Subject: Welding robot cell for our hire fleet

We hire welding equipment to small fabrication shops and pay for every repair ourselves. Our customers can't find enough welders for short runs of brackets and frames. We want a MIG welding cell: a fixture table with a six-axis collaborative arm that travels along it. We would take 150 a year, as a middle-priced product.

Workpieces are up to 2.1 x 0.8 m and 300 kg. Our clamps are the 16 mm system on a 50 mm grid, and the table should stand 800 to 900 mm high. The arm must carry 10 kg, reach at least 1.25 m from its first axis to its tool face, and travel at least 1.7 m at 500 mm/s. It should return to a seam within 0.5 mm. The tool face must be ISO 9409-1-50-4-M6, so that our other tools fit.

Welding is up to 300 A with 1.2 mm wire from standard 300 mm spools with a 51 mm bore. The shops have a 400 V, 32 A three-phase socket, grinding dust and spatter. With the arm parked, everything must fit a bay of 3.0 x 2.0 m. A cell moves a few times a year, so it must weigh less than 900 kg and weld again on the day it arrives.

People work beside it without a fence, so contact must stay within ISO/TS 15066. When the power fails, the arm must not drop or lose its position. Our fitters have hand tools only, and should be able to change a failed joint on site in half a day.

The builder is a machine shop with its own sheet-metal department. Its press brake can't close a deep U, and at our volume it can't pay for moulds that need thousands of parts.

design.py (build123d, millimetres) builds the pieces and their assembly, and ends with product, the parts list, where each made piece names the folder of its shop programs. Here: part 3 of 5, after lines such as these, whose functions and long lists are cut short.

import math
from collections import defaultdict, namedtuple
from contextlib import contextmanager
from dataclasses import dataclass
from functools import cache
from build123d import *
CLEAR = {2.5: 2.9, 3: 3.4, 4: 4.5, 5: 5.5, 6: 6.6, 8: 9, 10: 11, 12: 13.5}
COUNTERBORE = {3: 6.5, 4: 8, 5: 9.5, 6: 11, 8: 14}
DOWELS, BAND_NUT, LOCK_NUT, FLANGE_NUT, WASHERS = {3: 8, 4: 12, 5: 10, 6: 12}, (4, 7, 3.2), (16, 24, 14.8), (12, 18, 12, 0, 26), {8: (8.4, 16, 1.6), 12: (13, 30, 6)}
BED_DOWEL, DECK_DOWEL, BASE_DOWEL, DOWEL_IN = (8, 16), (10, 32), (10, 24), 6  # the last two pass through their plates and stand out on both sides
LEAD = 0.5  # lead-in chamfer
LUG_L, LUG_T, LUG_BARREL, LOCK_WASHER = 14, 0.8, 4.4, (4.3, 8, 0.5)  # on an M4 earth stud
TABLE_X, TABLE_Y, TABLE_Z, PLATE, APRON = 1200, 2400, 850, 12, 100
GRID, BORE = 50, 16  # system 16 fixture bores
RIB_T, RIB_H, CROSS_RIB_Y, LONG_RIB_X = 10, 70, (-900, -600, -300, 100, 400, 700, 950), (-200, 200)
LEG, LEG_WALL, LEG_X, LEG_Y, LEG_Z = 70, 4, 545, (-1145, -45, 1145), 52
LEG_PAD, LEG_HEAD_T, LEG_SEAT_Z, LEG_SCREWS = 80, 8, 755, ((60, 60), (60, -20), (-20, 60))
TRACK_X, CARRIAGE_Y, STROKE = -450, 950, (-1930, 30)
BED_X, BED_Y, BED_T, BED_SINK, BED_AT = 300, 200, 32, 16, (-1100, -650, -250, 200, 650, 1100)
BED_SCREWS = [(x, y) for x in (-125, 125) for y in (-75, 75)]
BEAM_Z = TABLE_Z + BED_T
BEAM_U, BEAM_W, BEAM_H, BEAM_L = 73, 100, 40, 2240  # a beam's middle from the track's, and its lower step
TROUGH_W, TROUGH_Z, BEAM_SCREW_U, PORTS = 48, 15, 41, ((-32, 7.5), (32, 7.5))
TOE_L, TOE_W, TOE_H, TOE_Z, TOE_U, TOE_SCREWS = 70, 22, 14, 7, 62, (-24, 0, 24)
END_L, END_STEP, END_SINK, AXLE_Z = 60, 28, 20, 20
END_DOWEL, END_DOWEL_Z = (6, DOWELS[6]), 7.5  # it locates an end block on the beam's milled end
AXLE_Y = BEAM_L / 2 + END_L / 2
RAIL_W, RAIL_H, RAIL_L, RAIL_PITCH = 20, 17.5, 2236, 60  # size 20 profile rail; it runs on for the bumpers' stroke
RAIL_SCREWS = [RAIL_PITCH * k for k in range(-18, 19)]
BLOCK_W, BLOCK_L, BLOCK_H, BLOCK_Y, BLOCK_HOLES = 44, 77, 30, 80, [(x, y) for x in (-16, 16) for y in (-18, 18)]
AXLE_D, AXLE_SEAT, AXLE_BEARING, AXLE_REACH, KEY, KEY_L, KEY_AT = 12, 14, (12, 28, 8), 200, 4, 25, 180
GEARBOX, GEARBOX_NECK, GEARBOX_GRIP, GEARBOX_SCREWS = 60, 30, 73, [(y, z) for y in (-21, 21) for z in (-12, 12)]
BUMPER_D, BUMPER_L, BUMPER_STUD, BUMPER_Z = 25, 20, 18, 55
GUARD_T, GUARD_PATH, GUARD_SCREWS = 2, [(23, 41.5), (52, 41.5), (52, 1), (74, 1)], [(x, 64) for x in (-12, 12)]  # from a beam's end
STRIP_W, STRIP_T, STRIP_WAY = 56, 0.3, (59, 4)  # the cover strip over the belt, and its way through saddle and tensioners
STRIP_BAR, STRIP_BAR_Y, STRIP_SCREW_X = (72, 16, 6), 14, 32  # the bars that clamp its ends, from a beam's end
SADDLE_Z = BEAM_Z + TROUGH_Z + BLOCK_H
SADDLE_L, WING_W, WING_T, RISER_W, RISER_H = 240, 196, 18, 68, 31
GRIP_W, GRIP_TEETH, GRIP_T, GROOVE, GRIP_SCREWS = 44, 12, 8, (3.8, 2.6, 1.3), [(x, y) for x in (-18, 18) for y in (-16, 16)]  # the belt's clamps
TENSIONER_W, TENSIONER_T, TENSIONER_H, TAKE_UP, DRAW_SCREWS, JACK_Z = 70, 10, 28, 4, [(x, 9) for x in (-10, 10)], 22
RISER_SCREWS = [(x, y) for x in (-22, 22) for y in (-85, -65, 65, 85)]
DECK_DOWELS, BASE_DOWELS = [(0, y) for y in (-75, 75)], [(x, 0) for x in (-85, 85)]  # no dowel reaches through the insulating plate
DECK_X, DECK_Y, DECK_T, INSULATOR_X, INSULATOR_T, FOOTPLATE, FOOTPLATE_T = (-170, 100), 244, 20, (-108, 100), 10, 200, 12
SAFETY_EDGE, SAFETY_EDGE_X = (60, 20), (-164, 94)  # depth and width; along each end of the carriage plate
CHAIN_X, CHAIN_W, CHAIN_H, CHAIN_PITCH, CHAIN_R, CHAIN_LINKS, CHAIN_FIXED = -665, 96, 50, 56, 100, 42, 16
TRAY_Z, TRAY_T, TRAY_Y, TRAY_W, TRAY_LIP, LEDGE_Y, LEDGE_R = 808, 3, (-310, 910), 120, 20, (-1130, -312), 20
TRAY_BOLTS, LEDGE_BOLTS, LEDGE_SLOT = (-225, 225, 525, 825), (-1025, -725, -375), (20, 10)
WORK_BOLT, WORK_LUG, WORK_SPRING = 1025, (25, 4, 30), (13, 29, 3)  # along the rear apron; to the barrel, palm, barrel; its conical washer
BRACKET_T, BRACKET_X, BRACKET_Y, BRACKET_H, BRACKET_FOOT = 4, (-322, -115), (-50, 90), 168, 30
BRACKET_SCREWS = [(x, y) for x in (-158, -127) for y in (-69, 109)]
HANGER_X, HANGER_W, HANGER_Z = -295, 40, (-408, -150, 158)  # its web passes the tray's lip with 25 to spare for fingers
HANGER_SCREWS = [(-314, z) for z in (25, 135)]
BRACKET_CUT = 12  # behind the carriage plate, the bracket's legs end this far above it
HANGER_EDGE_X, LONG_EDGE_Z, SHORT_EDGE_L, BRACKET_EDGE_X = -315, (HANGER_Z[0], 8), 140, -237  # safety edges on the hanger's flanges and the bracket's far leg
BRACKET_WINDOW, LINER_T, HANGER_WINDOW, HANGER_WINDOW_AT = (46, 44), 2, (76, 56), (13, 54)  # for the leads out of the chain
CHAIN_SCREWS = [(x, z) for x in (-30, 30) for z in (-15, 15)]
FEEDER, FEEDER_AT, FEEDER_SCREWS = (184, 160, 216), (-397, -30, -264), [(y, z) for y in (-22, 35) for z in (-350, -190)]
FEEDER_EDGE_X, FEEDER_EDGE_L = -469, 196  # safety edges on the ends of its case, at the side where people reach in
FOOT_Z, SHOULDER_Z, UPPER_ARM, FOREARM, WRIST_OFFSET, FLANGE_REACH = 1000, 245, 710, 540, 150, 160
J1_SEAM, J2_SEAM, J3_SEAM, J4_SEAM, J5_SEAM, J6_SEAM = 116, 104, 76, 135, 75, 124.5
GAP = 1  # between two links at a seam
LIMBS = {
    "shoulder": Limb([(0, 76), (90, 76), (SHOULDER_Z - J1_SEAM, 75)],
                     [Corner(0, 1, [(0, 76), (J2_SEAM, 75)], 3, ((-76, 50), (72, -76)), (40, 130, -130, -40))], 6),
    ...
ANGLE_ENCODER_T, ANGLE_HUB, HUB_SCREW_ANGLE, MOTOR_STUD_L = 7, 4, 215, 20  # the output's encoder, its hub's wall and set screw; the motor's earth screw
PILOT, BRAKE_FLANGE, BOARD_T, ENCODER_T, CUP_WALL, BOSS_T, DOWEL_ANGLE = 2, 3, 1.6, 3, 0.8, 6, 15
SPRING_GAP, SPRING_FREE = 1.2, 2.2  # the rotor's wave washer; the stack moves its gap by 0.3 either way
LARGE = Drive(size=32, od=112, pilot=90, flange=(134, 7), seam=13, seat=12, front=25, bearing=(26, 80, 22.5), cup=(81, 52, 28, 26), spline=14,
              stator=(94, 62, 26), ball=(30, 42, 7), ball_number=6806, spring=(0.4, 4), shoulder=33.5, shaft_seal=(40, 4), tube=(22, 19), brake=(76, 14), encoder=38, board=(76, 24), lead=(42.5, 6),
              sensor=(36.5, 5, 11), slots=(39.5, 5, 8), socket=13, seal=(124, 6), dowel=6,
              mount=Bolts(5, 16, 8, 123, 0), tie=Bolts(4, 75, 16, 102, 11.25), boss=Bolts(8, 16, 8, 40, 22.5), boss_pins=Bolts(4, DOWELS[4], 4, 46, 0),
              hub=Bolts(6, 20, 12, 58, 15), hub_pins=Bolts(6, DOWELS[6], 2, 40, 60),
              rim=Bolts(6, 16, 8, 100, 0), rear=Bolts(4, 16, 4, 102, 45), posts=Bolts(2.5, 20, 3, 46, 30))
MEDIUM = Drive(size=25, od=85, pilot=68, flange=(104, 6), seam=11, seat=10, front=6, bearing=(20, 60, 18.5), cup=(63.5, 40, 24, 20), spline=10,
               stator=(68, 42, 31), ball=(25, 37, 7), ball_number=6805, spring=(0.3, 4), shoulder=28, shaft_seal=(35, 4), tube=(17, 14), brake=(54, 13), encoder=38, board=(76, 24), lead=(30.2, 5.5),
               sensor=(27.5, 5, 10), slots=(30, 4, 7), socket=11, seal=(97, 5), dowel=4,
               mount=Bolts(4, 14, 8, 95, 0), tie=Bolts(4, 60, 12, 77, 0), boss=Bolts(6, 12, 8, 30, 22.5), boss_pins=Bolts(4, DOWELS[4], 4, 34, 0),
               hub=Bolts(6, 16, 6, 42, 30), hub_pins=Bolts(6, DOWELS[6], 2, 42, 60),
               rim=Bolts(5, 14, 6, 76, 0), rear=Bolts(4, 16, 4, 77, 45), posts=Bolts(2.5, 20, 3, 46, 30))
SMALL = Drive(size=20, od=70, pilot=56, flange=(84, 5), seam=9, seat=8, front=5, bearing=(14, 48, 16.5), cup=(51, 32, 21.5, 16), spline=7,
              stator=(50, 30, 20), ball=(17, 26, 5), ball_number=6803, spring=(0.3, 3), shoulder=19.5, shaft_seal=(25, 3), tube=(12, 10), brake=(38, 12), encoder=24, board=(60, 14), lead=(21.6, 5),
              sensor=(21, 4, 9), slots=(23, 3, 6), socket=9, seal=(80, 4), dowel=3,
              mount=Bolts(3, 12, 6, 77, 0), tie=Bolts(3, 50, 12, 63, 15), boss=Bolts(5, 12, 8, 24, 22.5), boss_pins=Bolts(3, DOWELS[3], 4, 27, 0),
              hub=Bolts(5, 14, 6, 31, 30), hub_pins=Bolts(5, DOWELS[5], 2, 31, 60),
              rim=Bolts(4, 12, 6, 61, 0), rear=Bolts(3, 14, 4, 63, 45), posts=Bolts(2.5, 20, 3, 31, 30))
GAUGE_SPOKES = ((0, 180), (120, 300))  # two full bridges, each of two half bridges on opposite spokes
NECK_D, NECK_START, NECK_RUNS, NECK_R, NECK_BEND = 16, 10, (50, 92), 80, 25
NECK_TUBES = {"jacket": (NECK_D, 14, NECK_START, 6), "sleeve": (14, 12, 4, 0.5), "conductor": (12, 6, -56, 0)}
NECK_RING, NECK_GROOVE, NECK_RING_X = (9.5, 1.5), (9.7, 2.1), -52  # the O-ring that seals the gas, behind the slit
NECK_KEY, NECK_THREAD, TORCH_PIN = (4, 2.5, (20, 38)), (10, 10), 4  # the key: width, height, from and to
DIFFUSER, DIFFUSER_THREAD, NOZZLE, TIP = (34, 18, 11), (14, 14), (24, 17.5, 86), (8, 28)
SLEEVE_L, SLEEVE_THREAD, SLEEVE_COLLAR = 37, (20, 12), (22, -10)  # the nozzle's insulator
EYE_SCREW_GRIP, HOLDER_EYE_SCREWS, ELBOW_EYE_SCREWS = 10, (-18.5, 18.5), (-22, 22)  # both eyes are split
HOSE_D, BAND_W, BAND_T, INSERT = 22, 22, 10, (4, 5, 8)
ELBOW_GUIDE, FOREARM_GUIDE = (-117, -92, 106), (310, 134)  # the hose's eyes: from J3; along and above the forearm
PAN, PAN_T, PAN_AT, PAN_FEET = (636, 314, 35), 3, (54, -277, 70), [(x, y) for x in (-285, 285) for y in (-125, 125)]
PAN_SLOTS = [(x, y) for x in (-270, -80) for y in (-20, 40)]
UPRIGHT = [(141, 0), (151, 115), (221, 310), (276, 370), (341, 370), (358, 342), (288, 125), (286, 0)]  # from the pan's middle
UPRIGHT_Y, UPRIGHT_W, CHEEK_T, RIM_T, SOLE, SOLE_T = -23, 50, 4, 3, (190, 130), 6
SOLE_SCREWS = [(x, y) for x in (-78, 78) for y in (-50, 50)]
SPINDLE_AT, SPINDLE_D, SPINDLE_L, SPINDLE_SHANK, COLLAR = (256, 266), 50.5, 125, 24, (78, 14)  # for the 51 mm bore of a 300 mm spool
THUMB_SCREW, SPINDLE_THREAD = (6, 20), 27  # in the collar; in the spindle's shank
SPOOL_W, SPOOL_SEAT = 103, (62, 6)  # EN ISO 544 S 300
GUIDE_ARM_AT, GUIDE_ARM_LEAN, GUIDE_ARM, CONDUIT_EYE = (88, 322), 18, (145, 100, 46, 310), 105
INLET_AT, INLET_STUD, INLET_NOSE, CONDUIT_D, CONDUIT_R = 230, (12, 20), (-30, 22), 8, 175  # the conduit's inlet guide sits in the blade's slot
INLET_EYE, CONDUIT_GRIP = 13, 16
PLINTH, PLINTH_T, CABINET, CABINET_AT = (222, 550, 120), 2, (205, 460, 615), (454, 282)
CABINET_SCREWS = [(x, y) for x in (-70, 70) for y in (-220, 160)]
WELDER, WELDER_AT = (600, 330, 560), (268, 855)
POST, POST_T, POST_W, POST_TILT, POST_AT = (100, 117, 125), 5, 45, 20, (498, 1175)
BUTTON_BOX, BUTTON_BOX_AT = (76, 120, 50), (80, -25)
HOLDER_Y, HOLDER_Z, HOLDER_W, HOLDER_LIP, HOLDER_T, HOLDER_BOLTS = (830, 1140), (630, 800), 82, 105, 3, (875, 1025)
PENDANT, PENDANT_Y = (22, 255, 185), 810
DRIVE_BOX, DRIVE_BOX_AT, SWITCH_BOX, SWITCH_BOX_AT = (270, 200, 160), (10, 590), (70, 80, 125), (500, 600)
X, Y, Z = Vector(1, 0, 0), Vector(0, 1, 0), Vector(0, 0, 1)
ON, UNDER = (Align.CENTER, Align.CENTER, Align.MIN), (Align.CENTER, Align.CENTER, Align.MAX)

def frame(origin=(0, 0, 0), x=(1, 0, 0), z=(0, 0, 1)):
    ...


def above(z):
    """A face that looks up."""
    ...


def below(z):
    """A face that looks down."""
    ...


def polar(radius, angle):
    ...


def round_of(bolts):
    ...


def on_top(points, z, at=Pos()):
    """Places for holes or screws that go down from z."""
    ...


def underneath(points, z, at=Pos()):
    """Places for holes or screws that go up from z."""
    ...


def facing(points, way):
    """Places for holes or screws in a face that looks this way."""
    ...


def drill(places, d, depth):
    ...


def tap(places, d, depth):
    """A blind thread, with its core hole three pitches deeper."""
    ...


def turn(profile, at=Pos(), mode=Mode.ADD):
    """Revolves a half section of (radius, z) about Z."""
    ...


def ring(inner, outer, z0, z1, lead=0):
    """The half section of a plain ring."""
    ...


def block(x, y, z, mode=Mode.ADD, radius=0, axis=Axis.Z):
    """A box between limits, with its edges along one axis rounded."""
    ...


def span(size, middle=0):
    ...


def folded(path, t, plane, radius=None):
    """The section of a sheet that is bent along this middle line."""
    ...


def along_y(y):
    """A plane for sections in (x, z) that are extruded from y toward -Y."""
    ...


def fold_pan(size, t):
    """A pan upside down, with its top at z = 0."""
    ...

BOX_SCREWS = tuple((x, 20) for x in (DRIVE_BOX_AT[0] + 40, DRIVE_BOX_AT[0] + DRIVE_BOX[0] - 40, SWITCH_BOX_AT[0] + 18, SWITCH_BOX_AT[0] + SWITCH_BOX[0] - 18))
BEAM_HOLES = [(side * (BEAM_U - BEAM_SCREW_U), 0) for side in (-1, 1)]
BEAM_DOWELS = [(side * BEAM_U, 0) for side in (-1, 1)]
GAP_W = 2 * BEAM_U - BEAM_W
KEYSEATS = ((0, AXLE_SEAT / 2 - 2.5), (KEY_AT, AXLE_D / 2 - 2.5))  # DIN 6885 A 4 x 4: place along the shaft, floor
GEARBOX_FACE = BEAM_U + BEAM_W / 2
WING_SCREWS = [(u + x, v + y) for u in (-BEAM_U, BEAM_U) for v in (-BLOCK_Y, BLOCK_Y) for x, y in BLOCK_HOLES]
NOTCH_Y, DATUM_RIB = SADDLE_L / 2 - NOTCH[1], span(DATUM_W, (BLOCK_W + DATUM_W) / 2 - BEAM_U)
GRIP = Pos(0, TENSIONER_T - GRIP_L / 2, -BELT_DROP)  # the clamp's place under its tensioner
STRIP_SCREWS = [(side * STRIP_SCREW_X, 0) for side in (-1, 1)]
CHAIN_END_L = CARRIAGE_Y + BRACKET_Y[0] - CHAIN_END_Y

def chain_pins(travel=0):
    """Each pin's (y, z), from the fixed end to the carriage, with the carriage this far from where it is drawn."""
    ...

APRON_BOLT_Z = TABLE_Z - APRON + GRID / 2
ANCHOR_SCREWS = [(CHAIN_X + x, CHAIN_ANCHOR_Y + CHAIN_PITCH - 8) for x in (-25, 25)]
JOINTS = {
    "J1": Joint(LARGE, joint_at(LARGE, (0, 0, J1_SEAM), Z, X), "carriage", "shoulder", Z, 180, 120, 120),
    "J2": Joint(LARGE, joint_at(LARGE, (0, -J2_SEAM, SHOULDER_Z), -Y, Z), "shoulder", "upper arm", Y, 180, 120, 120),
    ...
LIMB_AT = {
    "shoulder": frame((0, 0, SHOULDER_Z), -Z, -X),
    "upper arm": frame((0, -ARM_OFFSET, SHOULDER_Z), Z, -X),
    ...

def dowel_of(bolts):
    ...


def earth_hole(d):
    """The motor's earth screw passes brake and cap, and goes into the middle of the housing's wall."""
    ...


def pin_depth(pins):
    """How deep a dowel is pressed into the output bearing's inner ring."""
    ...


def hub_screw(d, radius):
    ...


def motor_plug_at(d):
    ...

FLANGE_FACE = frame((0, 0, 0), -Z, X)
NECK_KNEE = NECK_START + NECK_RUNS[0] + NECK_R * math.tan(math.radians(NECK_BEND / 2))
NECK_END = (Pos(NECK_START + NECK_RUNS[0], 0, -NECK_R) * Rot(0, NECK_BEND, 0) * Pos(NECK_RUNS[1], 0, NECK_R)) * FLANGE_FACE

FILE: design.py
@cache
def make_neck(tube):
    """Three tubes, bent as one: the conductor, its insulating sleeve, and a steel jacket that carries no current."""
    (outside, bore, start, short), (key, high, along) = NECK_TUBES[tube], NECK_KEY
    end, first = (NECK_END * above(-short)).position, max(start, 0)
    with BuildPart() as part:
        with BuildLine(Plane.XZ):
            FilletPolyline((first, 0), (NECK_KNEE, 0), (end.X, end.Z), radius=NECK_R)
        with BuildSketch(Plane.YZ.offset(first)):
            Circle(outside / 2)
            Circle(bore / 2, mode=Mode.SUBTRACT)
        sweep()
        if tube == "jacket":
            block(along, span(key), (outside / 2 - 0.6, outside / 2 + high))
        if tube == "conductor":
            turn(ring(bore, NECK_THREAD[0], 0, NECK_THREAD[1]), NECK_END)
            r, root, (rear, front) = outside / 2, NECK_GROOVE[0] / 2, span(NECK_GROOVE[1], NECK_RING_X)
            turn([(bore / 2, start), (r, start, LEAD), (r, rear), (root, rear), (root, front), (r, front), (r, first), (bore / 2, first)], FLANGE_FACE)
    return part.part


def diffuser_profile():
    (body, nose, d), r = DIFFUSER, DIFFUSER_THREAD[0] / 2
    return [(2.5, 0), (r, 0, 0.3), (r, body, 0.7), (d / 2, body), (d / 2, body + nose, LEAD), (2.5, body + nose)]


GAS_HOLES, DIFFUSER_SOCKET = facing([(DIFFUSER[2] / 2, 0, SLEEVE_L + 3.5)], X), NECK_THREAD[1] + 1.5


@cache
def make_diffuser():
    with BuildPart() as part:
        turn(diffuser_profile())
        drill([below(0)], NECK_THREAD[0], DIFFUSER_SOCKET)
        drill([below(0)], NECK_THREAD[0] - 1, DIFFUSER_SOCKET + 3)
        drill([above(sum(DIFFUSER[:2]))], 6, 8)
        drill(GAS_HOLES, 2.5, DIFFUSER[2])  # a pin through them tightens it
    return part.part


@cache
def make_contact_tip():
    with BuildPart() as part:
        turn([(0.7, -7), (3, -7, LEAD), (3, 0), (TIP[0] / 2, 0), (TIP[0] / 2, TIP[1] - 6), (2, TIP[1]), (0.7, TIP[1])])
    return part.part


@cache
def make_nozzle_sleeve():
    """It is screwed onto the diffuser up to its inner shoulder, and the nozzle onto it up to its collar: the nozzle touches nothing else."""
    (thread, long), (collar, rear), (body, _, nose), (inner, grip) = SLEEVE_THREAD, SLEEVE_COLLAR, DIFFUSER, DIFFUSER_THREAD
    r, jacket, root = thread / 2, NECK_D / 2 + 0.1, thread / 2 - 0.7
    with BuildPart() as part:
        turn([(jacket, rear), (collar / 2, rear, 1), (collar / 2, 1), (root, 1), (root, 2.5), (r, 2.5), (r, long), (root, long + 0.7), (root, SLEEVE_L, 0.3), (nose / 2 + 0.2, SLEEVE_L),
              (nose / 2 + 0.2, body), (inner / 2, body), (inner / 2, body - grip + 2), (inner / 2 + 0.1, body - grip + 2), (inner / 2 + 0.1, rear + 5), (jacket, rear + 5)])
    return part.part


def nozzle_profile():
    wide, narrow, length = NOZZLE
    return [(9.5, 1), (wide / 2, 1, 0.3), (wide / 2, length - 26), (narrow / 2, length, 0.3), (7.5, length), (7.5, SLEEVE_L + 0.5), (9.5, SLEEVE_L + 0.5)]


@cache
def make_nozzle():
    with BuildPart() as part:
        turn(nozzle_profile())
        drill([below(1)], SLEEVE_THREAD[0], SLEEVE_THREAD[1] + 1)
    return part.part


# ================================================================ cable guides
BAND_EAR = 8


def half_band(radius):
    """Half a strap round Z, on the +Y side, with an ear at each end."""
    with BuildSketch() as half:
        Circle(radius + BAND_T)
        Rectangle(2 * (radius + BAND_T + BAND_EAR), 20)
        Circle(radius, mode=Mode.SUBTRACT)
        split(bisect_by=Plane.XZ.offset(-0.5), keep=Keep.BOTTOM)
    extrude(half.sketch, BAND_W / 2, both=True)


def band_screws(radius):
    return [(side * (radius + BAND_T + 2.5), 10, 0) for side in (-1, 1)]


def band_nuts(radius):
    return [frame((x, y - BAND_NUT[2], z), Z, Y) for x, y, z in band_screws(radius)]


def trap_nuts(radius):
    drill(facing(band_screws(radius), Y), CLEAR[4], 10)
    for at in band_nuts(radius):
        with BuildSketch(Plane(at)) as trap:
            RegularPolygon(BAND_NUT[1] / 2 + 0.15, 6, major_radius=False)
        extrude(trap.sketch, 30, mode=Mode.SUBTRACT)


@cache
def make_insert():
    with BuildPart() as part:
        turn(ring(*INSERT[:2], -INSERT[2], 0))
    return part.part


@cache
def make_band(radius):
    with BuildPart() as part:
        half_band(radius)
        drill(facing(band_screws(radius), Y), CLEAR[4], 10)
        drill(facing(band_screws(radius), -Y), COUNTERBORE[4], 40)
    return part.part


ELBOW_BAND_R, FOREARM_BAND_R = 60, 45
ELBOW_EYE = math.hypot(ELBOW_GUIDE[0], ELBOW_GUIDE[2])


def part_eye(eye, screws, cap):
    """Splits a hose's eye through its middle, and leaves either the cap or the half with the inserts."""
    split(bisect_by=Plane((0, eye, 0), z_dir=Y), keep=Keep.TOP if cap else Keep.BOTTOM)
    if cap:
        drill(eye_screws(eye + EYE_SCREW_GRIP, screws), CLEAR[4], EYE_SCREW_GRIP)
        drill(eye_screws(eye + EYE_SCREW_GRIP + 30, screws), COUNTERBORE[4], 30)
    else:
        drill(eye_screws(eye, screws), INSERT[1], 10)


def eye_screws(y, screws):
    return facing([(x, y, 0) for x in screws], Y)


@cache
def make_elbow_guide(cap=False):
    with BuildPart() as part:
        half_band(ELBOW_BAND_R)
        block(span(64), (ELBOW_BAND_R + 2, ELBOW_BAND_R + 20), span(BAND_W + 8), radius=4)
        block(span(30), (ELBOW_BAND_R + 20, ELBOW_EYE - 20), span(BAND_W))
        block(span(44), (ELBOW_BAND_R + 38, ELBOW_BAND_R + 52), span(BAND_W + 8), radius=4)
        turn(ring(HOSE_D + 8, 58, -18, 18, 3), Pos(0, ELBOW_EYE))
        trap_nuts(ELBOW_BAND_R)
        part_eye(ELBOW_EYE, ELBOW_EYE_SCREWS, cap)
    return part.part


HOLDER_FOOT, HOLDER_SCREWS = FOREARM_BAND_R + 16, (-32, 32)


@cache
def make_forearm_saddle():
    with BuildPart() as part:
        half_band(FOREARM_BAND_R)
        block(span(84), (FOREARM_BAND_R + 2, HOLDER_FOOT), span(BAND_W))
        trap_nuts(FOREARM_BAND_R)
        drill(facing([(x, HOLDER_FOOT, 0) for x in HOLDER_SCREWS], Y), INSERT[1], 12)
    return part.part


@cache
def make_hose_holder(cap=False):
    eye = FOREARM_GUIDE[1]
    with BuildPart() as part:
        block(span(84), (HOLDER_FOOT, HOLDER_FOOT + 8), span(56), radius=8, axis=Axis.Y)
        turn([(0, HOLDER_FOOT + 8), (18, HOLDER_FOOT + 8), (18, 82), (26, 84), (26, 92), (20, 94), (20, eye - 20), (0, eye - 20)], frame(z=Y))
        block(span(48), span(50, eye), span(40), radius=9)
        turn([(0, -20), (HOSE_D / 2 + 6, -20), (HOSE_D / 2 + 2, -12), (HOSE_D / 2 + 2, 12), (HOSE_D / 2 + 6, 20), (0, 20)], Pos(0, eye), Mode.SUBTRACT)
        drill(facing([(x, HOLDER_FOOT + 8, 0) for x in HOLDER_SCREWS], Y), CLEAR[4], 8)
        part_eye(eye, HOLDER_EYE_SCREWS, cap)
    return part.part


# ================================================================ spool stand
SOLE_AT = ((UPRIGHT[0][0] + UPRIGHT[-1][0]) / 2 - 4, UPRIGHT_Y + UPRIGHT_W / 2)
SOLE_HOLES = [(SOLE_AT[0] + x, SOLE_AT[1] + y) for x, y in SOLE_SCREWS]


@cache
def make_stand_pan():
    with BuildPart() as part:
        fold_pan(PAN, PAN_T)
        drill(on_top(PAN_FEET + SOLE_HOLES, 0), CLEAR[6], PAN_T)
        with BuildSketch():
            with Locations(*PAN_SLOTS):
                SlotOverall(24, 14, rotation=90)
        extrude(amount=-PAN_T, mode=Mode.SUBTRACT)
    return part.part


@cache
def make_stand_sole():
    with BuildPart() as part:
        block(span(SOLE[0]), span(SOLE[1]), (0, SOLE_T), radius=10)
        drill(on_top(SOLE_SCREWS, SOLE_T), CLEAR[6], SOLE_T)
    return part.part


@cache
def make_stand_cheek():
    with BuildPart() as part:
        with BuildSketch() as sketch:
            Polygon(*UPRIGHT[::-1], align=None)
            fillet(sketch.vertices().filter_by(lambda v: v.Y > 1), 8)
        extrude(amount=CHEEK_T)
        drill(on_top([SPINDLE_AT], CHEEK_T), SPINDLE_SHANK + 0.5, CHEEK_T)
    return part.part


def rim_path(first, last):
    """The upright's outline between two of its corners, drawn in by half the sheet and a land for the weld."""
    points, inset, path = [Vector(p) for p in UPRIGHT], RIM_T / 2 + 3, []
    ways = [(b - a).normalized() for a, b in zip(points, points[1:])]
    for k in range(first, last + 1):
        a, b = ways[max(k - 1, 0)], ways[min(k, len(ways) - 1)]
        inward = (Vector(a.Y, -a.X) + Vector(b.Y, -b.X)).normalized()
        path.append(points[k] + inward * inset / inward.dot(Vector(a.Y, -a.X)) + (b * 0.6 if k == 0 else a * -0.6 if k == len(ways) else Vector()))
    return path


@cache
def make_stand_rim(front):
    """The two strips that close the upright meet in the middle of its top."""
    path = rim_path(3, 7) if front else rim_path(0, 4)
    end, near = (0, 1) if front else (-1, -2)
    path[end] = path[near] + (path[end] - path[near]) * 0.495
    with BuildPart() as part:
        extrude(folded(path, RIM_T, Plane.XY, 5), UPRIGHT_W - 2 * CHEEK_T, dir=Z)
    return part.part


@cache
def make_conduit_arm():
    """A tab on the upright, a jog out past the spool, and a slotted blade for the wire conduit; Y is along the blade."""
    (tab, jog, wide, long), t = GUIDE_ARM, CHEEK_T
    with BuildPart() as part:
        extrude(folded([(tab, t / 2), (0, t / 2), (0, jog), (-wide - 14, jog)], t, Plane.XZ), long, dir=-Y)
        block((-14, tab), (-long, -36), (0, jog + t), Mode.SUBTRACT)
        with BuildSketch(Plane.XY.offset(jog)):
            with Locations((-14 - wide / 2, -INLET_AT)):
                SlotOverall(100, INLET_STUD[0] + 1, rotation=90)
            with Locations((-14 - wide / 2, -CONDUIT_EYE)):
                Circle(12)
        extrude(amount=t, both=True, mode=Mode.SUBTRACT)
    return part.part


INLET_REACH = GUIDE_ARM[1] - CHEEK_T / 2 - SPOOL_SEAT[1] - SPOOL_W / 2  # from the blade to the spool's middle


@cache
def make_inlet_guide():
    """An insulating post with a stud for the blade's slot. Across it lies a socket that grips the conduit, and the seat of the eye."""
    (stud, long), (rear, nose), axis = INLET_STUD, INLET_NOSE, above(INLET_REACH) * FLANGE_FACE
    with BuildPart() as part:
        turn([(0, -long), (stud / 2, -long, 1), (stud / 2, 0), (11, 0), (11, INLET_REACH + 12, 1), (0, INLET_REACH + 12)])
        turn(ring(0, INLET_EYE + 6, rear, nose, 1), axis)
        turn(ring(0, CONDUIT_D, rear, nose), axis, Mode.SUBTRACT)
        turn(ring(0, INLET_EYE, rear + CONDUIT_GRIP, nose), axis, Mode.SUBTRACT)
    return part.part


@cache
def make_inlet_eye():
    """A ceramic funnel that reaches back to the conduit: the live wire touches nothing else."""
    rear, nose = INLET_NOSE[0] + CONDUIT_GRIP, INLET_NOSE[1]
    with BuildPart() as part:
        turn([(1.5, rear), (INLET_EYE / 2, rear, LEAD), (INLET_EYE / 2, nose), (5.5, nose), (1.5, nose - 8)], above(INLET_REACH) * FLANGE_FACE)
    return part.part


def spindle_profile():
    r, shank, seat, high = SPINDLE_D / 2, SPINDLE_SHANK / 2, SPOOL_SEAT[0] / 2, SPOOL_SEAT[1]
    return [(0, 0.3 - UPRIGHT_W), (shank, 0.3 - UPRIGHT_W, 1), (shank, 0), (seat, 0, LEAD), (seat, high, LEAD), (r, high), (r, SPINDLE_L, 1), (14, SPINDLE_L, 1), (14, SPINDLE_L - 60), (0, SPINDLE_L - 60)]


@cache
def make_spindle():
    """It insulates, so that a steel wire basket doesn't make the stand live."""
    with BuildPart() as part:
        turn(spindle_profile())
        tap([below(0.3 - UPRIGHT_W)], 12, SPINDLE_THREAD)
    return part.part


def collar_profile():
    return ring(SPINDLE_D + 0.2, COLLAR[0], 0, COLLAR[1], 1)


@cache
def make_spool_collar():
    with BuildPart() as part:
        turn(collar_profile())
        drill(facing([(0, COLLAR[0] / 2, COLLAR[1] / 2)], Y), 6, COLLAR[0] / 2 - 10)
    return part.part


# ================================================================ control cabinet, power source and operator's stations
@cache
def make_plinth():
    with BuildPart() as part:
        fold_pan(PLINTH, PLINTH_T)
        drill(on_top(CABINET_SCREWS, 0), CLEAR[6], PLINTH_T)
    return part.part


CABINET_Y = span(CABINET[1], -30)
CABINET_GLANDS = [(-CABINET[0] / 2, y, 45) for y in range(-200, 161, 60)]


@cache
def make_cabinet():
    """The controller below, with vents and breaker, and the stop circuit's box above it."""
    front, (near, far), seam = CABINET[0] / 2, CABINET_Y, 322
    with BuildPart() as part:
        block((-front, front - 6), CABINET_Y, (0, CABINET[2]), radius=4)
        block((-front - 1, front), (near - 1, far + 1), span(4, seam), Mode.SUBTRACT)
        block((4 - front, front - 10), (near + 4, far - 4), span(4, seam))
        for low, high in ((4, seam - 4), (seam + 4, CABINET[2] - 30)):
            block((front - 6, front + 2), (near + 80, far - 12), (low, high), radius=4, axis=Axis.X)
        with Locations(*[(front + 2, near + 230, z + 9 * k) for z in (22, 250) for k in range(5)]):
            Box(6, 200, 4, mode=Mode.SUBTRACT)
        for y, z, d, high in ((near + 228, 155, 80, 8), (near + 310, 365, 22, 5)):
            turn(ring(0, d, 0, high, 1.5), frame((front + 1, y, z), Y, X))
        block((front + 8, front + 26), span(14, near + 228), span(76, 155), radius=4, axis=Axis.X)
        for z in (130, 255):
            block((front + 2, front + 16), (far - 90, far - 25), span(50 if z > 200 else 20, z), radius=4, axis=Axis.X)
        with Locations(*facing([(front + 2, y, z) for y, z in ((near + 92, seam + 18), (near + 92, seam - 18), (near + 280, seam + 22), (near + 280, CABINET[2] - 44))], X)):  # the doors' screws
            Cylinder(5, 2.5, align=ON)
        block((-40, 40), (near - 3, near), (95, 225), radius=6, axis=Axis.Y)
        with Locations(*facing(CABINET_GLANDS, -X)):
            Cylinder(14, 10, align=ON)
        drill(underneath(CABINET_SCREWS, 0), 6, 14)
    return part.part


WELDER_CORNER, WELDER_PANEL, WELDER_SEAM = 48, 215, 60  # the seam parts the sides from the back
WELDER_SOCKETS = {"mains": (-130, 300), "bus": (-105, 400), "work": (-110, 110), "weld": (125, 110), "feeder": (100, 400)}  # on its back
WELDER_STUDS = [(WELDER[0] / 2 - 25, y, 95) for y in (-55, 55)]


def welder_side(bulge, y):
    """The side view between the corner guards, with its bowed front."""
    x, low, high = WELDER[0] / 2, WELDER_CORNER, WELDER[2] - WELDER_CORNER
    with BuildSketch(along_y(y)) as sketch:
        with BuildLine():
            Polyline((x - 8, low), (8 - x, low), (8 - x, high), (x - 8, high))
            ThreePointArc((x - 8, high), (x + bulge, WELDER[2] / 2), (x - 8, low))
        make_face()
    return sketch.sketch


@cache
def make_welder_case():
    x, y, z = WELDER[0] / 2, WELDER[1] / 2 - 6, WELDER[2]
    with BuildPart() as part:
        extrude(welder_side(22, y), 2 * y, dir=-Y)
        block((100 - x, x - 100), (-y, y), (20, z - 14), radius=10, axis=Axis.X)
        block((x - 50, x + 40), span(WELDER_PANEL), (0, z), Mode.SUBTRACT)
        with Locations(*[(-x + 150, side * y, h) for side in (-1, 1) for h in range(170, 451, 20)]):
            Box(130, 8, 10, mode=Mode.SUBTRACT)
        for side in (-1, 1):
            block(span(16, 32 - x), span(12, side * y), (z - 150, z - 70), Mode.SUBTRACT, 6, Axis.Y)
            block(span(2, WELDER_SEAM - x), span(4, side * y), (0, z), Mode.SUBTRACT)
            block((100 - x, x - 100), span(4, side * y), span(2, WELDER_CORNER), Mode.SUBTRACT)
        with Locations(*[(8 - x, -20, h) for h in (*range(130, 271, 20), *range(320, 461, 20))]):
            Box(8, 130, 10, mode=Mode.SUBTRACT)
        with Locations(*facing([(8 - x, *at) for at in WELDER_SOCKETS.values()], -X)):
            Cylinder(14, 8, align=ON)
    return part.part


@cache
def make_welder_panel():
    x, z = WELDER[0] / 2, WELDER[2]
    with BuildPart() as part:
        extrude(welder_side(14, WELDER_PANEL / 2), WELDER_PANEL, dir=-Y)
        block((-x, x - 50), span(WELDER[1]), (0, z), Mode.SUBTRACT)
        block((x - 35, x + 40), span(WELDER_PANEL - 30), (60, 190), Mode.SUBTRACT, 10, Axis.X)
        block((x - 4, x + 40), span(WELDER_PANEL - 50), (350, 480), Mode.SUBTRACT, 8, Axis.X)
        block((x - 7, x), span(WELDER_PANEL - 100), (410, 470), Mode.SUBTRACT, 3, Axis.X)  # the display
        with Locations(*facing([(x - 35, y, h) for _, y, h in WELDER_STUDS], X)):
            Cylinder(26, 32, align=ON)
        with Locations(*facing([(x - 4, y, 385) for y in (-45, 45)], X)):
            Cylinder(14, 18, align=ON)
    return part.part


@cache
def make_welder_guard():
    """Two corner blocks and the handle between them; it stands on z = 0 and its end face is at x = 0."""
    y = WELDER[1] / 2
    with BuildPart() as part:
        for ys in ((-y, 55 - y), (y - 55, y)):
            block((-100, 0), ys, (0, WELDER_CORNER), radius=14)
        with Locations((-18, 0, 22)):
            Cylinder(14, WELDER[1] - 60, rotation=(90, 0, 0))
    return part.part


POST_SLOPE = Pos(POST_T / 2, 0, POST[1]) * Rot(0, POST_TILT, 0) * Pos(0, 0, POST_T / 2)
POST_BOLT, BUTTON_SCREWS = [(TABLE_X / 2 - GRID / 2 - POST_AT[0], 0)], [(BUTTON_BOX_AT[0] + x, 0) for x in (-22, 22)]


@cache
def make_button_post():
    foot, high, arm = POST
    t = POST_T
    with BuildPart() as part:
        reach = polar(arm, -POST_TILT)
        extrude(folded([(foot, t / 2), (t / 2, t / 2), (t / 2, high), (t / 2 + reach[0], high + reach[1])], t, Plane.XZ), POST_W / 2, both=True)
        drill(on_top(POST_BOLT, t), CLEAR[12], t)
        drill(on_top(BUTTON_SCREWS, 0, POST_SLOPE), CLEAR[5], t)
    return part.part


STATION_BORE = (POST_AT[0] + POST_BOLT[0][0] - GRID, POST_AT[1] - GRID)


@cache
def make_grommet():
    with BuildPart() as part:
        turn([(2.5, -PLATE - 2), (BORE / 2 + 0.8, -PLATE - 2, 0.8), (BORE / 2 + 0.8, -PLATE), (BORE / 2, -PLATE), (BORE / 2, 0), (10, 0), (10, 2, 1), (2.5, 2)])
    return part.part


@cache
def make_work_lug():
    reach, palm, barrel = WORK_LUG
    with BuildPart() as part:
        with BuildSketch():
            SlotCenterPoint((reach / 2, 0), (0, 0), 22)
            Circle(13 / 2, mode=Mode.SUBTRACT)
        extrude(amount=palm)
        turn(ring(12, 17, palm, barrel), Pos(reach, 0))
    return part.part


BUTTONS = {"stop": (0, 28), "reset": (0, -28)}


@cache
def make_button_box():
    with BuildPart() as part:
        block(span(BUTTON_BOX[0]), span(BUTTON_BOX[1]), (0, BUTTON_BOX[2]), radius=8)
        chamfer(part.edges().group_by(Axis.Z)[-1], 2)
        drill(on_top(BUTTONS.values(), BUTTON_BOX[2]), 22, 20)
        drill(underneath([(x - BUTTON_BOX_AT[0], -BUTTON_BOX_AT[1]) for x, _ in BUTTON_SCREWS], 0), 5, 12)
    return part.part


@cache
def make_button(head, height):
    with BuildPart() as part:
        turn([(0, -20), (11, -20), (11, 0), (15, 0), (15, 5), (11, 5), (11, height - 14), (head / 2, height - 14), (head / 2, height, 5), (0, height)])
    return part.part


@cache
def make_pendant_holder():
    """A pocket on the front apron; X is measured from the apron."""
    t, (low, high) = HOLDER_T, HOLDER_Z
    path = [(t / 2, high), (t / 2, low + t / 2), (HOLDER_W, low + t / 2)]
    with BuildPart() as part:
        extrude(folded(path, t, along_y(HOLDER_Y[1])), HOLDER_Y[1] - HOLDER_Y[0], dir=-Y)
        drill(facing([(t, y, APRON_BOLT_Z) for y in HOLDER_BOLTS], X), CLEAR[12], t)
    return part.part


@cache
def make_holder_lip():
    with BuildPart() as part:
        block((0, HOLDER_Y[1] - HOLDER_Y[0]), (0, HOLDER_LIP - HOLDER_T), (0, HOLDER_T))
    return part.part


@cache
def make_tablet():
    thick, long, high = PENDANT
    with BuildPart() as part:
        block((-thick, 0), (0, long), (0, high), radius=10, axis=Axis.X)
        block((-1.5, 0), (14, long - 14), (14, high - 14), Mode.SUBTRACT, 3, Axis.X)
        block((-thick - 42, -thick), (0, long - 40), (0, 118), radius=8, axis=Axis.X)
    return part.part


PENDANT_STOP = (4, -42, 92)


@cache
def make_pendant_grip():
    with BuildPart() as part:
        block((-62, PENDANT_STOP[0]), (-78, 0), (52, 150), radius=18, axis=Axis.X)
        drill(facing([PENDANT_STOP], X), 22, 20)
    return part.part


def box_glands(size):
    return [(0, y - size[1] / 2, 45) for y in (24, 0, -24)]


@cache
def make_hanging_box(size, screws, low):
    """A closed box under the table, with two lugs that are screwed to a cross rib's side at y = 0."""
    with BuildPart() as part:
        block((0, size[0]), (-size[1], 0), (0, size[2]), radius=5, axis=Axis.Y)
        for x, z in screws:
            block(span(26, x), (-4, 0), (size[2] - 10, TABLE_Z - PLATE - RIB_H + z + 15 - low))
        with Locations(*facing(box_glands(size), -X)):
            Cylinder(10, 14, align=ON)
        drill(facing([(x, 0, TABLE_Z - PLATE - RIB_H + z - low) for x, z in screws], Y), CLEAR[8], 4)
    return part.part


def make_drive_box():
    return make_hanging_box(DRIVE_BOX, tuple((x - DRIVE_BOX_AT[0], z) for x, z in BOX_SCREWS[:2]), DRIVE_BOX_AT[1])


def make_main_switch():
    return make_hanging_box(SWITCH_BOX, tuple((x - SWITCH_BOX_AT[0], z) for x, z in BOX_SCREWS[2:]), SWITCH_BOX_AT[1])


@cache
def make_switch_knob():
    with BuildPart() as part:
        Cylinder(24, 5, align=ON)
        block(span(60), span(12), (5, 20), radius=4)
    return part.part


# ================================================================ where every copy lies, what holds it and when it goes in
PLACES, BODIES, JOINS, STEPS, SCREWS = defaultdict(list), defaultdict(list), [], [[]], set()

ARM = Pos(TRACK_X, CARRIAGE_Y, FOOT_Z)
SIZE_NAMES = {LARGE: "Large", MEDIUM: "Medium", SMALL: "Small"}


def triple(vector):
    return [round(v, 4) + 0 for v in Vector(vector)]


def point_of(at, *local):
    return (at * Pos(*local)).position


def way_of(at, *local):
    return point_of(at, *local) - at.position


def place(piece, at, body="table", **joins):
    """One copy, with its joins to others: weld=[...], press=[...] and so on."""
    PLACES[piece].append(at)
    BODIES[body].append(copy := f"{piece}-{len(PLACES[piece])}")
    JOINS.extend([copy, other, kind] for kind, others in joins.items() for other in others)
    return copy


def step(copies, way=None, **how):
    """way leads from the copies' place to where they come from."""
    STEPS[-1].append({"put": copies, **({"from": triple(way.normalized()), "travel": round(way.length)} if way else {}), **how})


def fit(piece, at, way=None, body="table", **joins):
    step([copy := place(piece, at, body, **joins)], way)
    return copy


def fit_all(piece, places, travel, body="table", **joins):
    """Copies that go in side by side, each along its own Z."""
    step(copies := [place(piece, at, body, **joins) for at in places], way_of(places[0], 0, 0, travel))
    return copies


def screw(d, length, places, body="table", clear=25):  # those in arm and carriage are set with thread locker, which also seals through holes
    SCREWS.add((d, length))
    return fit_all(f"Screw M{d}x{length}", places, length + clear, body)


def bolt(d, length, places, grip, body="table"):
    """Screws through sheet, with self-locking nuts behind it."""
    screw(d, length, places, body)
    fit_all(f"Nyloc M{d}", [at * below(-grip) for at in places], 20, body)


def dowel(size, places, travel, body, into):
    """Each place is the pin's leading end."""
    fit_all("Dowel {}x{}".format(*size), places, travel, body, press=[into])


@contextmanager
def aside(name, way):
    """What is put together first and then goes in as one."""
    STEPS.append([])
    yield
    steps = STEPS.pop()
    STEPS[-1].append({"group": name, "steps": steps})
    step([f"@{name}"], way)


def lay_table():
    top, rib_z = fit("Table top", above(TABLE_Z - PLATE)), TABLE_Z - PLATE - RIB_H
    aprons = {}
    for name, size, way in (("Long apron", TABLE_X, X), ("Long apron", TABLE_X, -X), ("Short apron", TABLE_Y, Y), ("Short apron", TABLE_Y, -Y)):
        sides = [] if way.X else [aprons[1, 0], aprons[-1, 0]]
        aprons[way.X, way.Y] = fit(name, frame(way * (size / 2 - PLATE) + Z * (TABLE_Z - APRON), Z.cross(way), way), -100 * Z, weld=[top, *sides])
    for y in CROSS_RIB_Y:
        fit("Tapped cross rib" if y == CROSS_RIB_Y[-1] else "Cross rib", frame((0, y, rib_z), X, -Y), -100 * Z, weld=[top, aprons[1, 0], aprons[-1, 0]])
    for x in LONG_RIB_X:
        fit("Long rib", frame((x, 0, rib_z), Y, X), -100 * Z, weld=[top, aprons[0, 1], aprons[0, -1]])
    for k, (side, y) in enumerate((side, y) for side in (-1, 1) for y in LEG_Y):
        end = round(y / LEG_Y[-1])
        at = Pos(side * LEG_X, y) * Rot(0, 0, (180 if side > 0 else 270) if end > 0 else (90 if side > 0 else 0))
        fit("Leg seat", at * above(LEG_SEAT_Z), -30 * Z, weld=[aprons[side, 0]] + ([aprons[0, end]] if end else []))
        with aside(f"leg {k + 1}", -30 * Z):
            tube = fit("Leg tube", at * above(LEG_Z + PLATE))
            fit("Leg head", at * above(LEG_SEAT_Z - LEG_HEAD_T), 20 * Z, weld=[tube])
            fit("Leg cap", at * above(LEG_Z), -20 * Z, weld=[tube])
            with aside(f"foot {k + 1}", -60 * Z):
                fit("Levelling foot", at)
                fit("Lock nut", at * above(LEG_Z - LOCK_NUT[2]), 70 * Z)
        screw(10, 20, underneath(LEG_SCREWS, LEG_SEAT_Z - LEG_HEAD_T, at))


def bolt_to_apron(side, ys, sheet, inside=0, length=30):
    screw(12, length, facing([(side * (TABLE_X / 2 + sheet), y, APRON_BOLT_Z) for y in ys], side * X))
    fit_all("Flange nut", facing([(side * (TABLE_X / 2 - PLATE - inside), y, APRON_BOLT_Z) for y in ys], -side * X), 25)


def lay_bearing(number, at, inner, outer, way, **joins):
    """inner and outer: the bodies of its two rings."""
    step(rings := [place(f"Bearing {number} inner ring", at, inner, **joins), place(f"Bearing {number} outer ring", at, outer)], way_of(at, 0, 0, way))
    return rings


def lay_track_end(end):
    """Two end blocks with the pulley between them; the far end is driven."""
    body, driven = ("drive pulley", True) if end > 0 else ("idler pulley", False)
    axle_at = frame((TRACK_X, end * AXLE_Y, BEAM_Z + AXLE_Z), Z, -X)
    blocks = {side: Pos(TRACK_X + side * BEAM_U, end * BEAM_L / 2, BEAM_Z) * Rot(0, 0, 90 - 90 * end) for side in (1, -1)}
    for beam, at in enumerate((blocks[-1], blocks[1]), 1):
        dowel(END_DOWEL, [at * hole for hole in facing([(0, -END_DOWEL[1] / 2, END_DOWEL_Z)], Y)], 20, "table", f"Track beam-{beam}")
    with aside(f"{body} end", end * 80 * Y):
        axle = fit("Drive shaft" if driven else "Idler shaft", axle_at, body=body)
        for z, floor in KEYSEATS[:1] if driven else ():
            fit("Key", axle_at * Pos(floor, 0, z), 10 * Z, body, press=[axle])
        fit("Pulley", axle_at, 60 * X, body, press=[] if driven else [axle])
        for side, at in blocks.items():
            reach = side * (AXLE_REACH if driven and side < 0 else 30)
            _, outer = lay_bearing(6001, axle_at * above(-side * (GAP_W + AXLE_BEARING[2]) / 2 - AXLE_BEARING[2] / 2), body, "table", -reach, press=[axle])
            fit("Right end block" if side * end > 0 else "Drive end block" if driven else "Left end block", at, reach * X, press=[outer])
        for at in blocks.values():
            fit_all("Bumper", [at * frame((0, 0, BUMPER_Z), z=-Y)], 35)
    screw(6, 50, [at * hole for at in blocks.values() for hole in facing([(u, END_L - END_SINK, z) for u, z in PORTS], Y)], clear=END_SINK + 10)
    if driven:
        fit("Key", axle_at * Pos(KEYSEATS[1][1], 0, KEY_AT), 10 * Z, body, press=[axle])
        step([place("Track gearmotor", axle_at), place("Track gearmotor output", axle_at, body)], -100 * X)
        screw(5, 80, on_top([(z, y) for y, z in GEARBOX_SCREWS], GEARBOX_FACE + GEARBOX_GRIP, axle_at))


def lay_track():
    beams = [Pos(TRACK_X + side * BEAM_U, 0, BEAM_Z) * Rot(0, 0, 90 + 90 * side) for side in (-1, 1)]
    plates = [Pos(TRACK_X, y, TABLE_Z) * Rot(0, 0, 180 * (y < 0)) for y in BED_AT]
    with aside("track bed", 50 * Z):
        for plate, at in zip(fit_all("Track plate", plates, 50), plates):
            dowel(BED_DOWEL, on_top(BEAM_DOWELS, BED_T - BED_DOWEL[1] / 2, at), 20, "table", plate)
        fit_all("Track beam", beams, 50)
        screw(6, 25, [hole for at in plates for hole in underneath(BEAM_HOLES, BED_SINK, at)])
    holes = [hole for at in plates for hole in underneath(BED_SCREWS, -PLATE, at)]
    screw(14, 35, [at for at in holes if abs(at.position.X) < LEG_X or abs(at.position.Y) < LEG_Y[-1]], clear=100)  # the corner legs cover two of them
    for side in (-1, 1):
        clamps = [Pos(at.position) * Rot(0, 0, 90 + 90 * side) * Pos(-BEAM_U - TOE_U, 0, BED_T) for at in plates[1:-1]]
        step([place("Toe clamp", at) for at in clamps], side * 40 * X)
        screw(6, 16, [hole for at in clamps for hole in on_top([(0, y) for y in TOE_SCREWS], TOE_H - 6.5, at)])
    rails = [at * above(TROUGH_Z) for at in beams]
    fit_all("Rail", rails, 40)
    screw(5, 16, [hole for at in rails for hole in on_top([(0, y) for y in RAIL_SCREWS], RAIL_H - 8.5, at)])
    saddle = Pos(TRACK_X, CARRIAGE_Y, SADDLE_Z)
    step([place("Ball block", saddle * Pos(u, v, -BLOCK_H), "carriage") for u in (-BEAM_U, BEAM_U) for v in (-BLOCK_Y, BLOCK_Y)], 320 * Y)
    fit("Saddle", saddle, 40 * Z, "carriage")
    screw(5, 16, on_top(WING_SCREWS, WING_T - 7.5, saddle), "carriage")
    step([place("Track cover", at) for at in beams], -(BEAM_L + 20) * Y)
    for end in (1, -1):
        at = saddle * Rot(0, 0, 90 - 90 * end) * Pos(0, NOTCH_Y + TAKE_UP)
        with aside("far tensioner" if end > 0 else "near tensioner", end * 70 * Y):
            fit("Belt tensioner", at, body="carriage")
            fit("Belt clamp", at * GRIP, -20 * Z, "carriage")
            screw(4, 14, underneath(GRIP_SCREWS, -GRIP_T, at * GRIP), "carriage")
        screw(5, 25, [at * hole for hole in facing([(x, TENSIONER_T, z) for x, z in DRAW_SCREWS], Y)], "carriage")
        fit_all("Set screw M6x12", [at * hole for hole in facing([(0, 12 - TAKE_UP, JACK_Z)], Y)], 25, "carriage")
    lay_track_end(1)
    lay_track_end(-1)
    step([place("Belt", Pos(TRACK_X, 0, BEAM_Z + AXLE_Z))], in_place="threaded")  # its ends are clamped before the tensioners go on
    for end in (1, -1):
        at = Pos(TRACK_X, end * BEAM_L / 2, BEAM_Z) * Rot(0, 0, 90 - 90 * end)
        fit("Pulley guard", at, 80 * Z)
        screw(4, 10, on_top(GUARD_SCREWS, GUARD_T, at), clear=60)
    bars, high = [Pos(TRACK_X, end * (BEAM_L / 2 + STRIP_BAR_Y), BEAM_Z + BEAM_H) for end in (1, -1)], STRIP_BAR[2]
    fit_all("Strip bar", bars, 50)
    strip = fit("Cover strip", Pos(TRACK_X, 0, BEAM_Z + BEAM_H + high), -TABLE_Y * Y)
    fit_all("Strip bar", [at * above(high + STRIP_T) for at in bars], 50, clamp=[strip])  # two screws squeeze each end with 6 kN, so that friction holds 1.8 kN
    screw(4, 20, [hole for at in bars for hole in on_top(STRIP_SCREWS, 2 * high + STRIP_T, at)])
    with aside("carriage plate", 30 * Z):
        deck = fit("Carriage plate", DECK * above(-DECK_T), body="carriage")
        dowel(DECK_DOWEL, on_top(DECK_DOWELS, -DECK_T - DOWEL_IN, DECK), 40, "carriage", deck)
        for end in (1, -1):
            fit("Safety edge", DECK * Pos(sum(SAFETY_EDGE_X) / 2, end * DECK_Y / 2, -DECK_T / 2) * Rot(0, 0, 90 - 90 * end), end * 20 * Y, "carriage", glue=[deck])
    screw(8, 25, on_top(RISER_SCREWS, -8.5, DECK), "carriage")
    fit("Insulating plate", DECK, 30 * Z, "carriage")


DECK = Pos(TRACK_X, CARRIAGE_Y, SADDLE_Z + RISER_H + DECK_T)  # the top of the carriage plate


def chain_frames(travel=0):
    """The place of each link, and last that of the moving end."""
    pins = [Vector(CHAIN_X, y, z) for y, z in chain_pins(travel)]
    return [frame(a, X, X.cross(a - b)) for a, b in zip(pins, pins[1:] + [pins[-1] + Y])]


def link_body(k):
    return "table" if k < CHAIN_FIXED else f"link {k + 1}" if k < CHAIN_LINKS else "carriage"


# These safety edges lead the hanger past the tray, the bracket over the gearmotor, and the feeder's case behind the table.
FAR_EDGE = frame((HANGER_EDGE_X, BRACKET_Y[1] - BRACKET_T, sum(LONG_EDGE_Z) / 2), Z, -X)
NEAR_EDGE = frame((HANGER_EDGE_X, BRACKET_Y[0] + BRACKET_T, HANGER_Z[1] + SHORT_EDGE_L / 2), Z, X)
BRACKET_EDGE = Pos(BRACKET_EDGE_X, BRACKET_Y[1], BRACKET_CUT + SAFETY_EDGE[1] / 2)
FEEDER_EDGES = [frame((FEEDER_EDGE_X, FEEDER_AT[1] + end * FEEDER[1] / 2, FEEDER_AT[2]), Z, -end * X) for end in (1, -1)]  # far, near


def lay_feeder_and_chain():
    for name, bolts in (("Chain tray", TRAY_BOLTS), ("Chain ledge", LEDGE_BOLTS)):
        fit(name, Pos(-TABLE_X / 2, 0, TRAY_Z), -40 * X)
        bolt_to_apron(-1, bolts, TRAY_T)
    *links, last = chain_frames()
    with aside("feeder", -300 * X):
        bracket = fit("Feeder bracket", DECK, body="carriage")
        leg = fit("Bracket leg", DECK, 30 * Y, "carriage", weld=[bracket])
        hanger = fit("Feeder hanger", DECK, -100 * X, "carriage")
        for y, way in zip(BRACKET_Y, (-Y, Y)):
            bolt(6, 16, [DECK * at for at in facing([(x, y, z) for x, z in HANGER_SCREWS], way)], 2 * BRACKET_T, "carriage")
        fit_all("Edge grommet", [DECK * frame((HANGER_X - BRACKET_T / 2, *HANGER_WINDOW_AT), Y, X)], 15, "carriage")
        feeder = fit("Wire feeder", DECK * Pos(FEEDER_AT), -60 * X, "carriage")
        screw(6, 16, [DECK * at for at in facing([(HANGER_X, y, z) for y, z in FEEDER_SCREWS], X)], "carriage")
        fit("Long safety edge", DECK * FAR_EDGE, 20 * Y, "carriage", glue=[hanger])
        fit("Short safety edge", DECK * NEAR_EDGE, -20 * Y, "carriage", glue=[hanger])
        fit("Short safety edge", DECK * BRACKET_EDGE, 20 * Y, "carriage", glue=[leg])
        for at, way in zip(FEEDER_EDGES, (20 * Y, -20 * Y)):
            fit("Feeder safety edge", DECK * at, way, "carriage", glue=[feeder])
        fit("Chain end", last, -30 * Y, "carriage")
        bush = last * frame((0, -CHAIN_END_L - BRACKET_T, 0), X, -Y)
        fit_all("Cable bush", [bush], 15, "carriage")
        screw(5, 16, on_top(CHAIN_SCREWS, LINER_T, bush), "carriage", 10)
    screw(6, 16, on_top(BRACKET_SCREWS, BRACKET_T, DECK), "carriage")
    fit("Chain anchor", links[0] * Pos(0, CHAIN_PITCH), 60 * Z)
    bolt(5, 16, on_top(ANCHOR_SCREWS, TRAY_Z + 6), 6 + TRAY_T)
    for k, at in enumerate(links):
        straight = abs(way_of(at, 0, 1, 0).Z) < 0.05
        step([place("Lidded chain link" if straight else "Open chain link", at, link_body(k))], in_place="opened")  # the links snap together


def motor_stud(d):
    """The place of the motor's earth lug, which points round the brake toward the motor's plug."""
    return frame((*earth_hole(d)[0], d.cap_rear - BRAKE_FLANGE), (*polar(1, 55), 0), -Z)


def lay_motor(name, at):
    """Frameless motor with the wave generator, then brake and encoder ring. Each press is borne by the ring or shaft itself, never by the balls."""
    joint = JOINTS[name]
    d, size, fixed, rotor, out = joint.drive, SIZE_NAMES[joint.drive], joint.on, f"{name} rotor", way_of(at, 0, 0, 1)
    housing = fit(f"{size} motor housing", at, body=fixed)
    inner, outer = lay_bearing(d.ball_number, at * above(d.web), rotor, fixed, -50)
    stator = fit(f"{size} stator", at, -40 * out, fixed, glue=[housing])
    with aside(f"{name} rotor shaft", -70 * out):  # a sleeve backs the front bearing's inner ring, through the seal's open bore
        shaft = fit(f"{size} rotor shaft", at, body=rotor, press=[inner])
        magnets = fit(f"{size} rotor", at, -70 * out, rotor, glue=[shaft])
        _, rear = lay_bearing(d.ball_number, at * above(d.motor_end + PILOT - d.ball[2]), rotor, fixed, -40, press=[shaft])
    JOINS.append([outer, housing, "glue"])
    fit(f"{size} shaft seal", at * above(d.spline_rear - PILOT - d.shaft_seal[1]), 30 * out, fixed, press=[housing])
    generator = fit(f"{size} wave generator", at, 25 * out, rotor, press=[shaft])  # the shaft's bare rear end stands on the anvil
    with aside(f"{name} motor cap", -40 * out):
        cap = fit(f"{size} motor cap", at, body=fixed, glue=[rear])  # a weak retaining compound sets the ring where the spring has pushed it; a puller frees it
        fit(f"{size} wave spring", at * above(d.motor_end + PILOT - d.ball[2] - SPRING_GAP), 15 * out, fixed)
    step([brake := place(f"{size} brake", at, fixed), place(f"{size} brake disc", at, rotor, press=[shaft])], -30 * out)  # the anvil bears on the shaft's front end
    screw(d.rear.d, d.rear.length, underneath(round_of(d.rear), d.cap_rear - BRAKE_FLANGE, at), fixed)
    lay_earth(at * motor_stud(d), fixed, MOTOR_STUD_L)
    fit(f"{size} tube seal", at * above(d.spline_front), 15 * out, rotor, press=[generator])
    fit(f"{size} lead sleeve", at * Pos(0, d.lead[0], d.cap_rear - BRAKE_FLANGE), -40 * out, fixed, press=[cap])
    fit("Motor plug", at * motor_plug_at(d), -30 * out, fixed, glue=[brake])
    fit(f"{size} encoder ring", at * above(d.brake_rear - 0.5 - ENCODER_T), -15 * out, rotor, glue=[shaft])
    return stator, magnets, generator


def lay_output_encoder(name, at):
    """The encoder slides onto the pressed-in guide tube, and its case is screwed down where the tube has centred it."""
    joint = JOINTS[name]
    d, size, fixed, back = joint.drive, SIZE_NAMES[joint.drive], joint.on, way_of(at, 0, 0, -30)
    board = "Small" if d is SMALL else "Large"
    fit(f"{board} board carrier", at * above(d.brake_rear), back, fixed)
    fit(f"{board} joint board", at * above(d.board_rear), back, fixed)
    step([place(f"{size} output encoder", at, fixed), place(f"{size} output encoder hub", at, joint.moves)], back)
    screw(d.posts.d, d.posts.length, underneath(round_of(d.posts), d.tube_rear, at), fixed)
    fit_all("Set screw M3x3", [at * hole for hole in hub_screw(d, d.tube[0] / 2 + 3)], 25, joint.moves)


GEARING = {}  # joint: its stator, rotor, wave generator and flexspline


def lay_drive(name, link):
    """A drive is built aside from its output bearing backward, greased, and screwed to its link."""
    # Its flat faces are sealed with anaerobic sealant, which holds nothing and so is no join
    joint = JOINTS[name]
    d, size, at, fixed, moving = joint.drive, SIZE_NAMES[joint.drive], ARM * joint.at, joint.on, joint.moves
    out, pin = way_of(at, 0, 0, 1), DOWELS[d.dowel]
    dowel((d.dowel, pin), on_top(dowel_of(d.mount), d.flange[1] - 1 - pin, at), 30, fixed, link)
    with aside(f"{name} drive", 120 * out):
        step([place(f"{size} output bearing outer ring", at, fixed), inner := place(f"{size} output bearing inner ring", at, moving)])
        dowel(d.boss_pins[:2], underneath(round_of(d.boss_pins), d.front + pin_depth(d.boss_pins), at), 20, moving, inner)
        dowel(d.hub_pins[:2], on_top(round_of(d.hub_pins), d.output - pin_depth(d.hub_pins), at), 20, moving, inner)
        fit(f"{size} gear housing", at, -20 * out, fixed)
        flexspline = fit(f"{size} flexspline", at, -40 * out, moving)
        screw(d.boss.d, d.boss.length, underneath(round_of(d.boss), d.front - BOSS_T, at), moving, 45)
        fit(f"{size} guide tube", at, 150 * out, moving, press=[inner])  # a sleeve backs the inner ring, through the open flexspline
        fit(f"{size} circular spline", at, -25 * out, fixed)
        with aside(f"{name} motor", (d.tube_rear - d.front) * out):  # it slides over the greased tube, whose end wears a cone for the seal's lip
            GEARING[name] = *lay_motor(name, at), flexspline
        screw(d.tie.d, d.tie.length, on_top(round_of(d.tie), d.output, at), fixed)
        lay_output_encoder(name, at)
    screw(d.mount.d, d.mount.length, on_top(round_of(d.mount), d.flange[1], at), fixed, 45)


def lay_sensor(name, way):
    joint = JOINTS[name]
    d, at = joint.drive, ARM * joint.at
    with aside(f"{name} torque sensor", way_of(at, 0, 0, way)):
        sensor = fit(f"{SIZE_NAMES[d] if joint.moves in LIMBS else 'Flange'} torque sensor", at, body=joint.moves)
        fit_all("Strain bridge", [at * Rot(0, 0, angle) * Pos(d.slots[0], 0, d.top) for bridge in GAUGE_SPOKES for angle in bridge], 10, joint.moves, glue=[sensor])


def lay_limb(name):
    """The limb gets its sensor and seal, goes onto the drive, and is screwed down through its cover's opening."""
    joint = JOINTS[name]
    d, at, body = joint.drive, ARM * joint.at, joint.moves
    out, pin = way_of(at, 0, 0, 1), DOWELS[d.dowel]
    with aside(body, 70 * out):
        limb = fit(body.capitalize(), ARM * LIMB_AT[body], body=body)
        dowel((d.dowel, pin), underneath(dowel_of(d.rim), d.top + pin / 2, at), 70, body, limb)
        lay_sensor(name, -70)
        screw(d.rim.d, d.rim.length, underneath(round_of(d.rim), d.sensor_rear + d.rim.d + 0.5, at), body, 50)
        fit(f"{SIZE_NAMES[d]} lip seal", at * above(d.seam + GAP), -20 * out, body, press=[limb])
    screw(d.hub.d, d.hub.length, on_top(round_of(d.hub), d.top - d.hub.d - 0.5, at), body, FOREARM - J4_SEAM + 30 if body == "forearm" else 150)
    return limb


COVERS = {("shoulder", 0): "Shoulder", ("upper arm", 0): "Lower", ("upper arm", 1): "Upper", ("elbow", 0): "Elbow", ("forearm", 0): "Forearm", ("wrist", 0): "Wrist"}


def lay_earth(stud, body, length=10):
    fit_all("Lock washer", [stud], 100, body)
    fit_all("Earth lug", [stud * above(LOCK_WASHER[2])], 100, body)
    screw(4, length, [stud * above(LOCK_WASHER[2] + LUG_T)], body, 100)
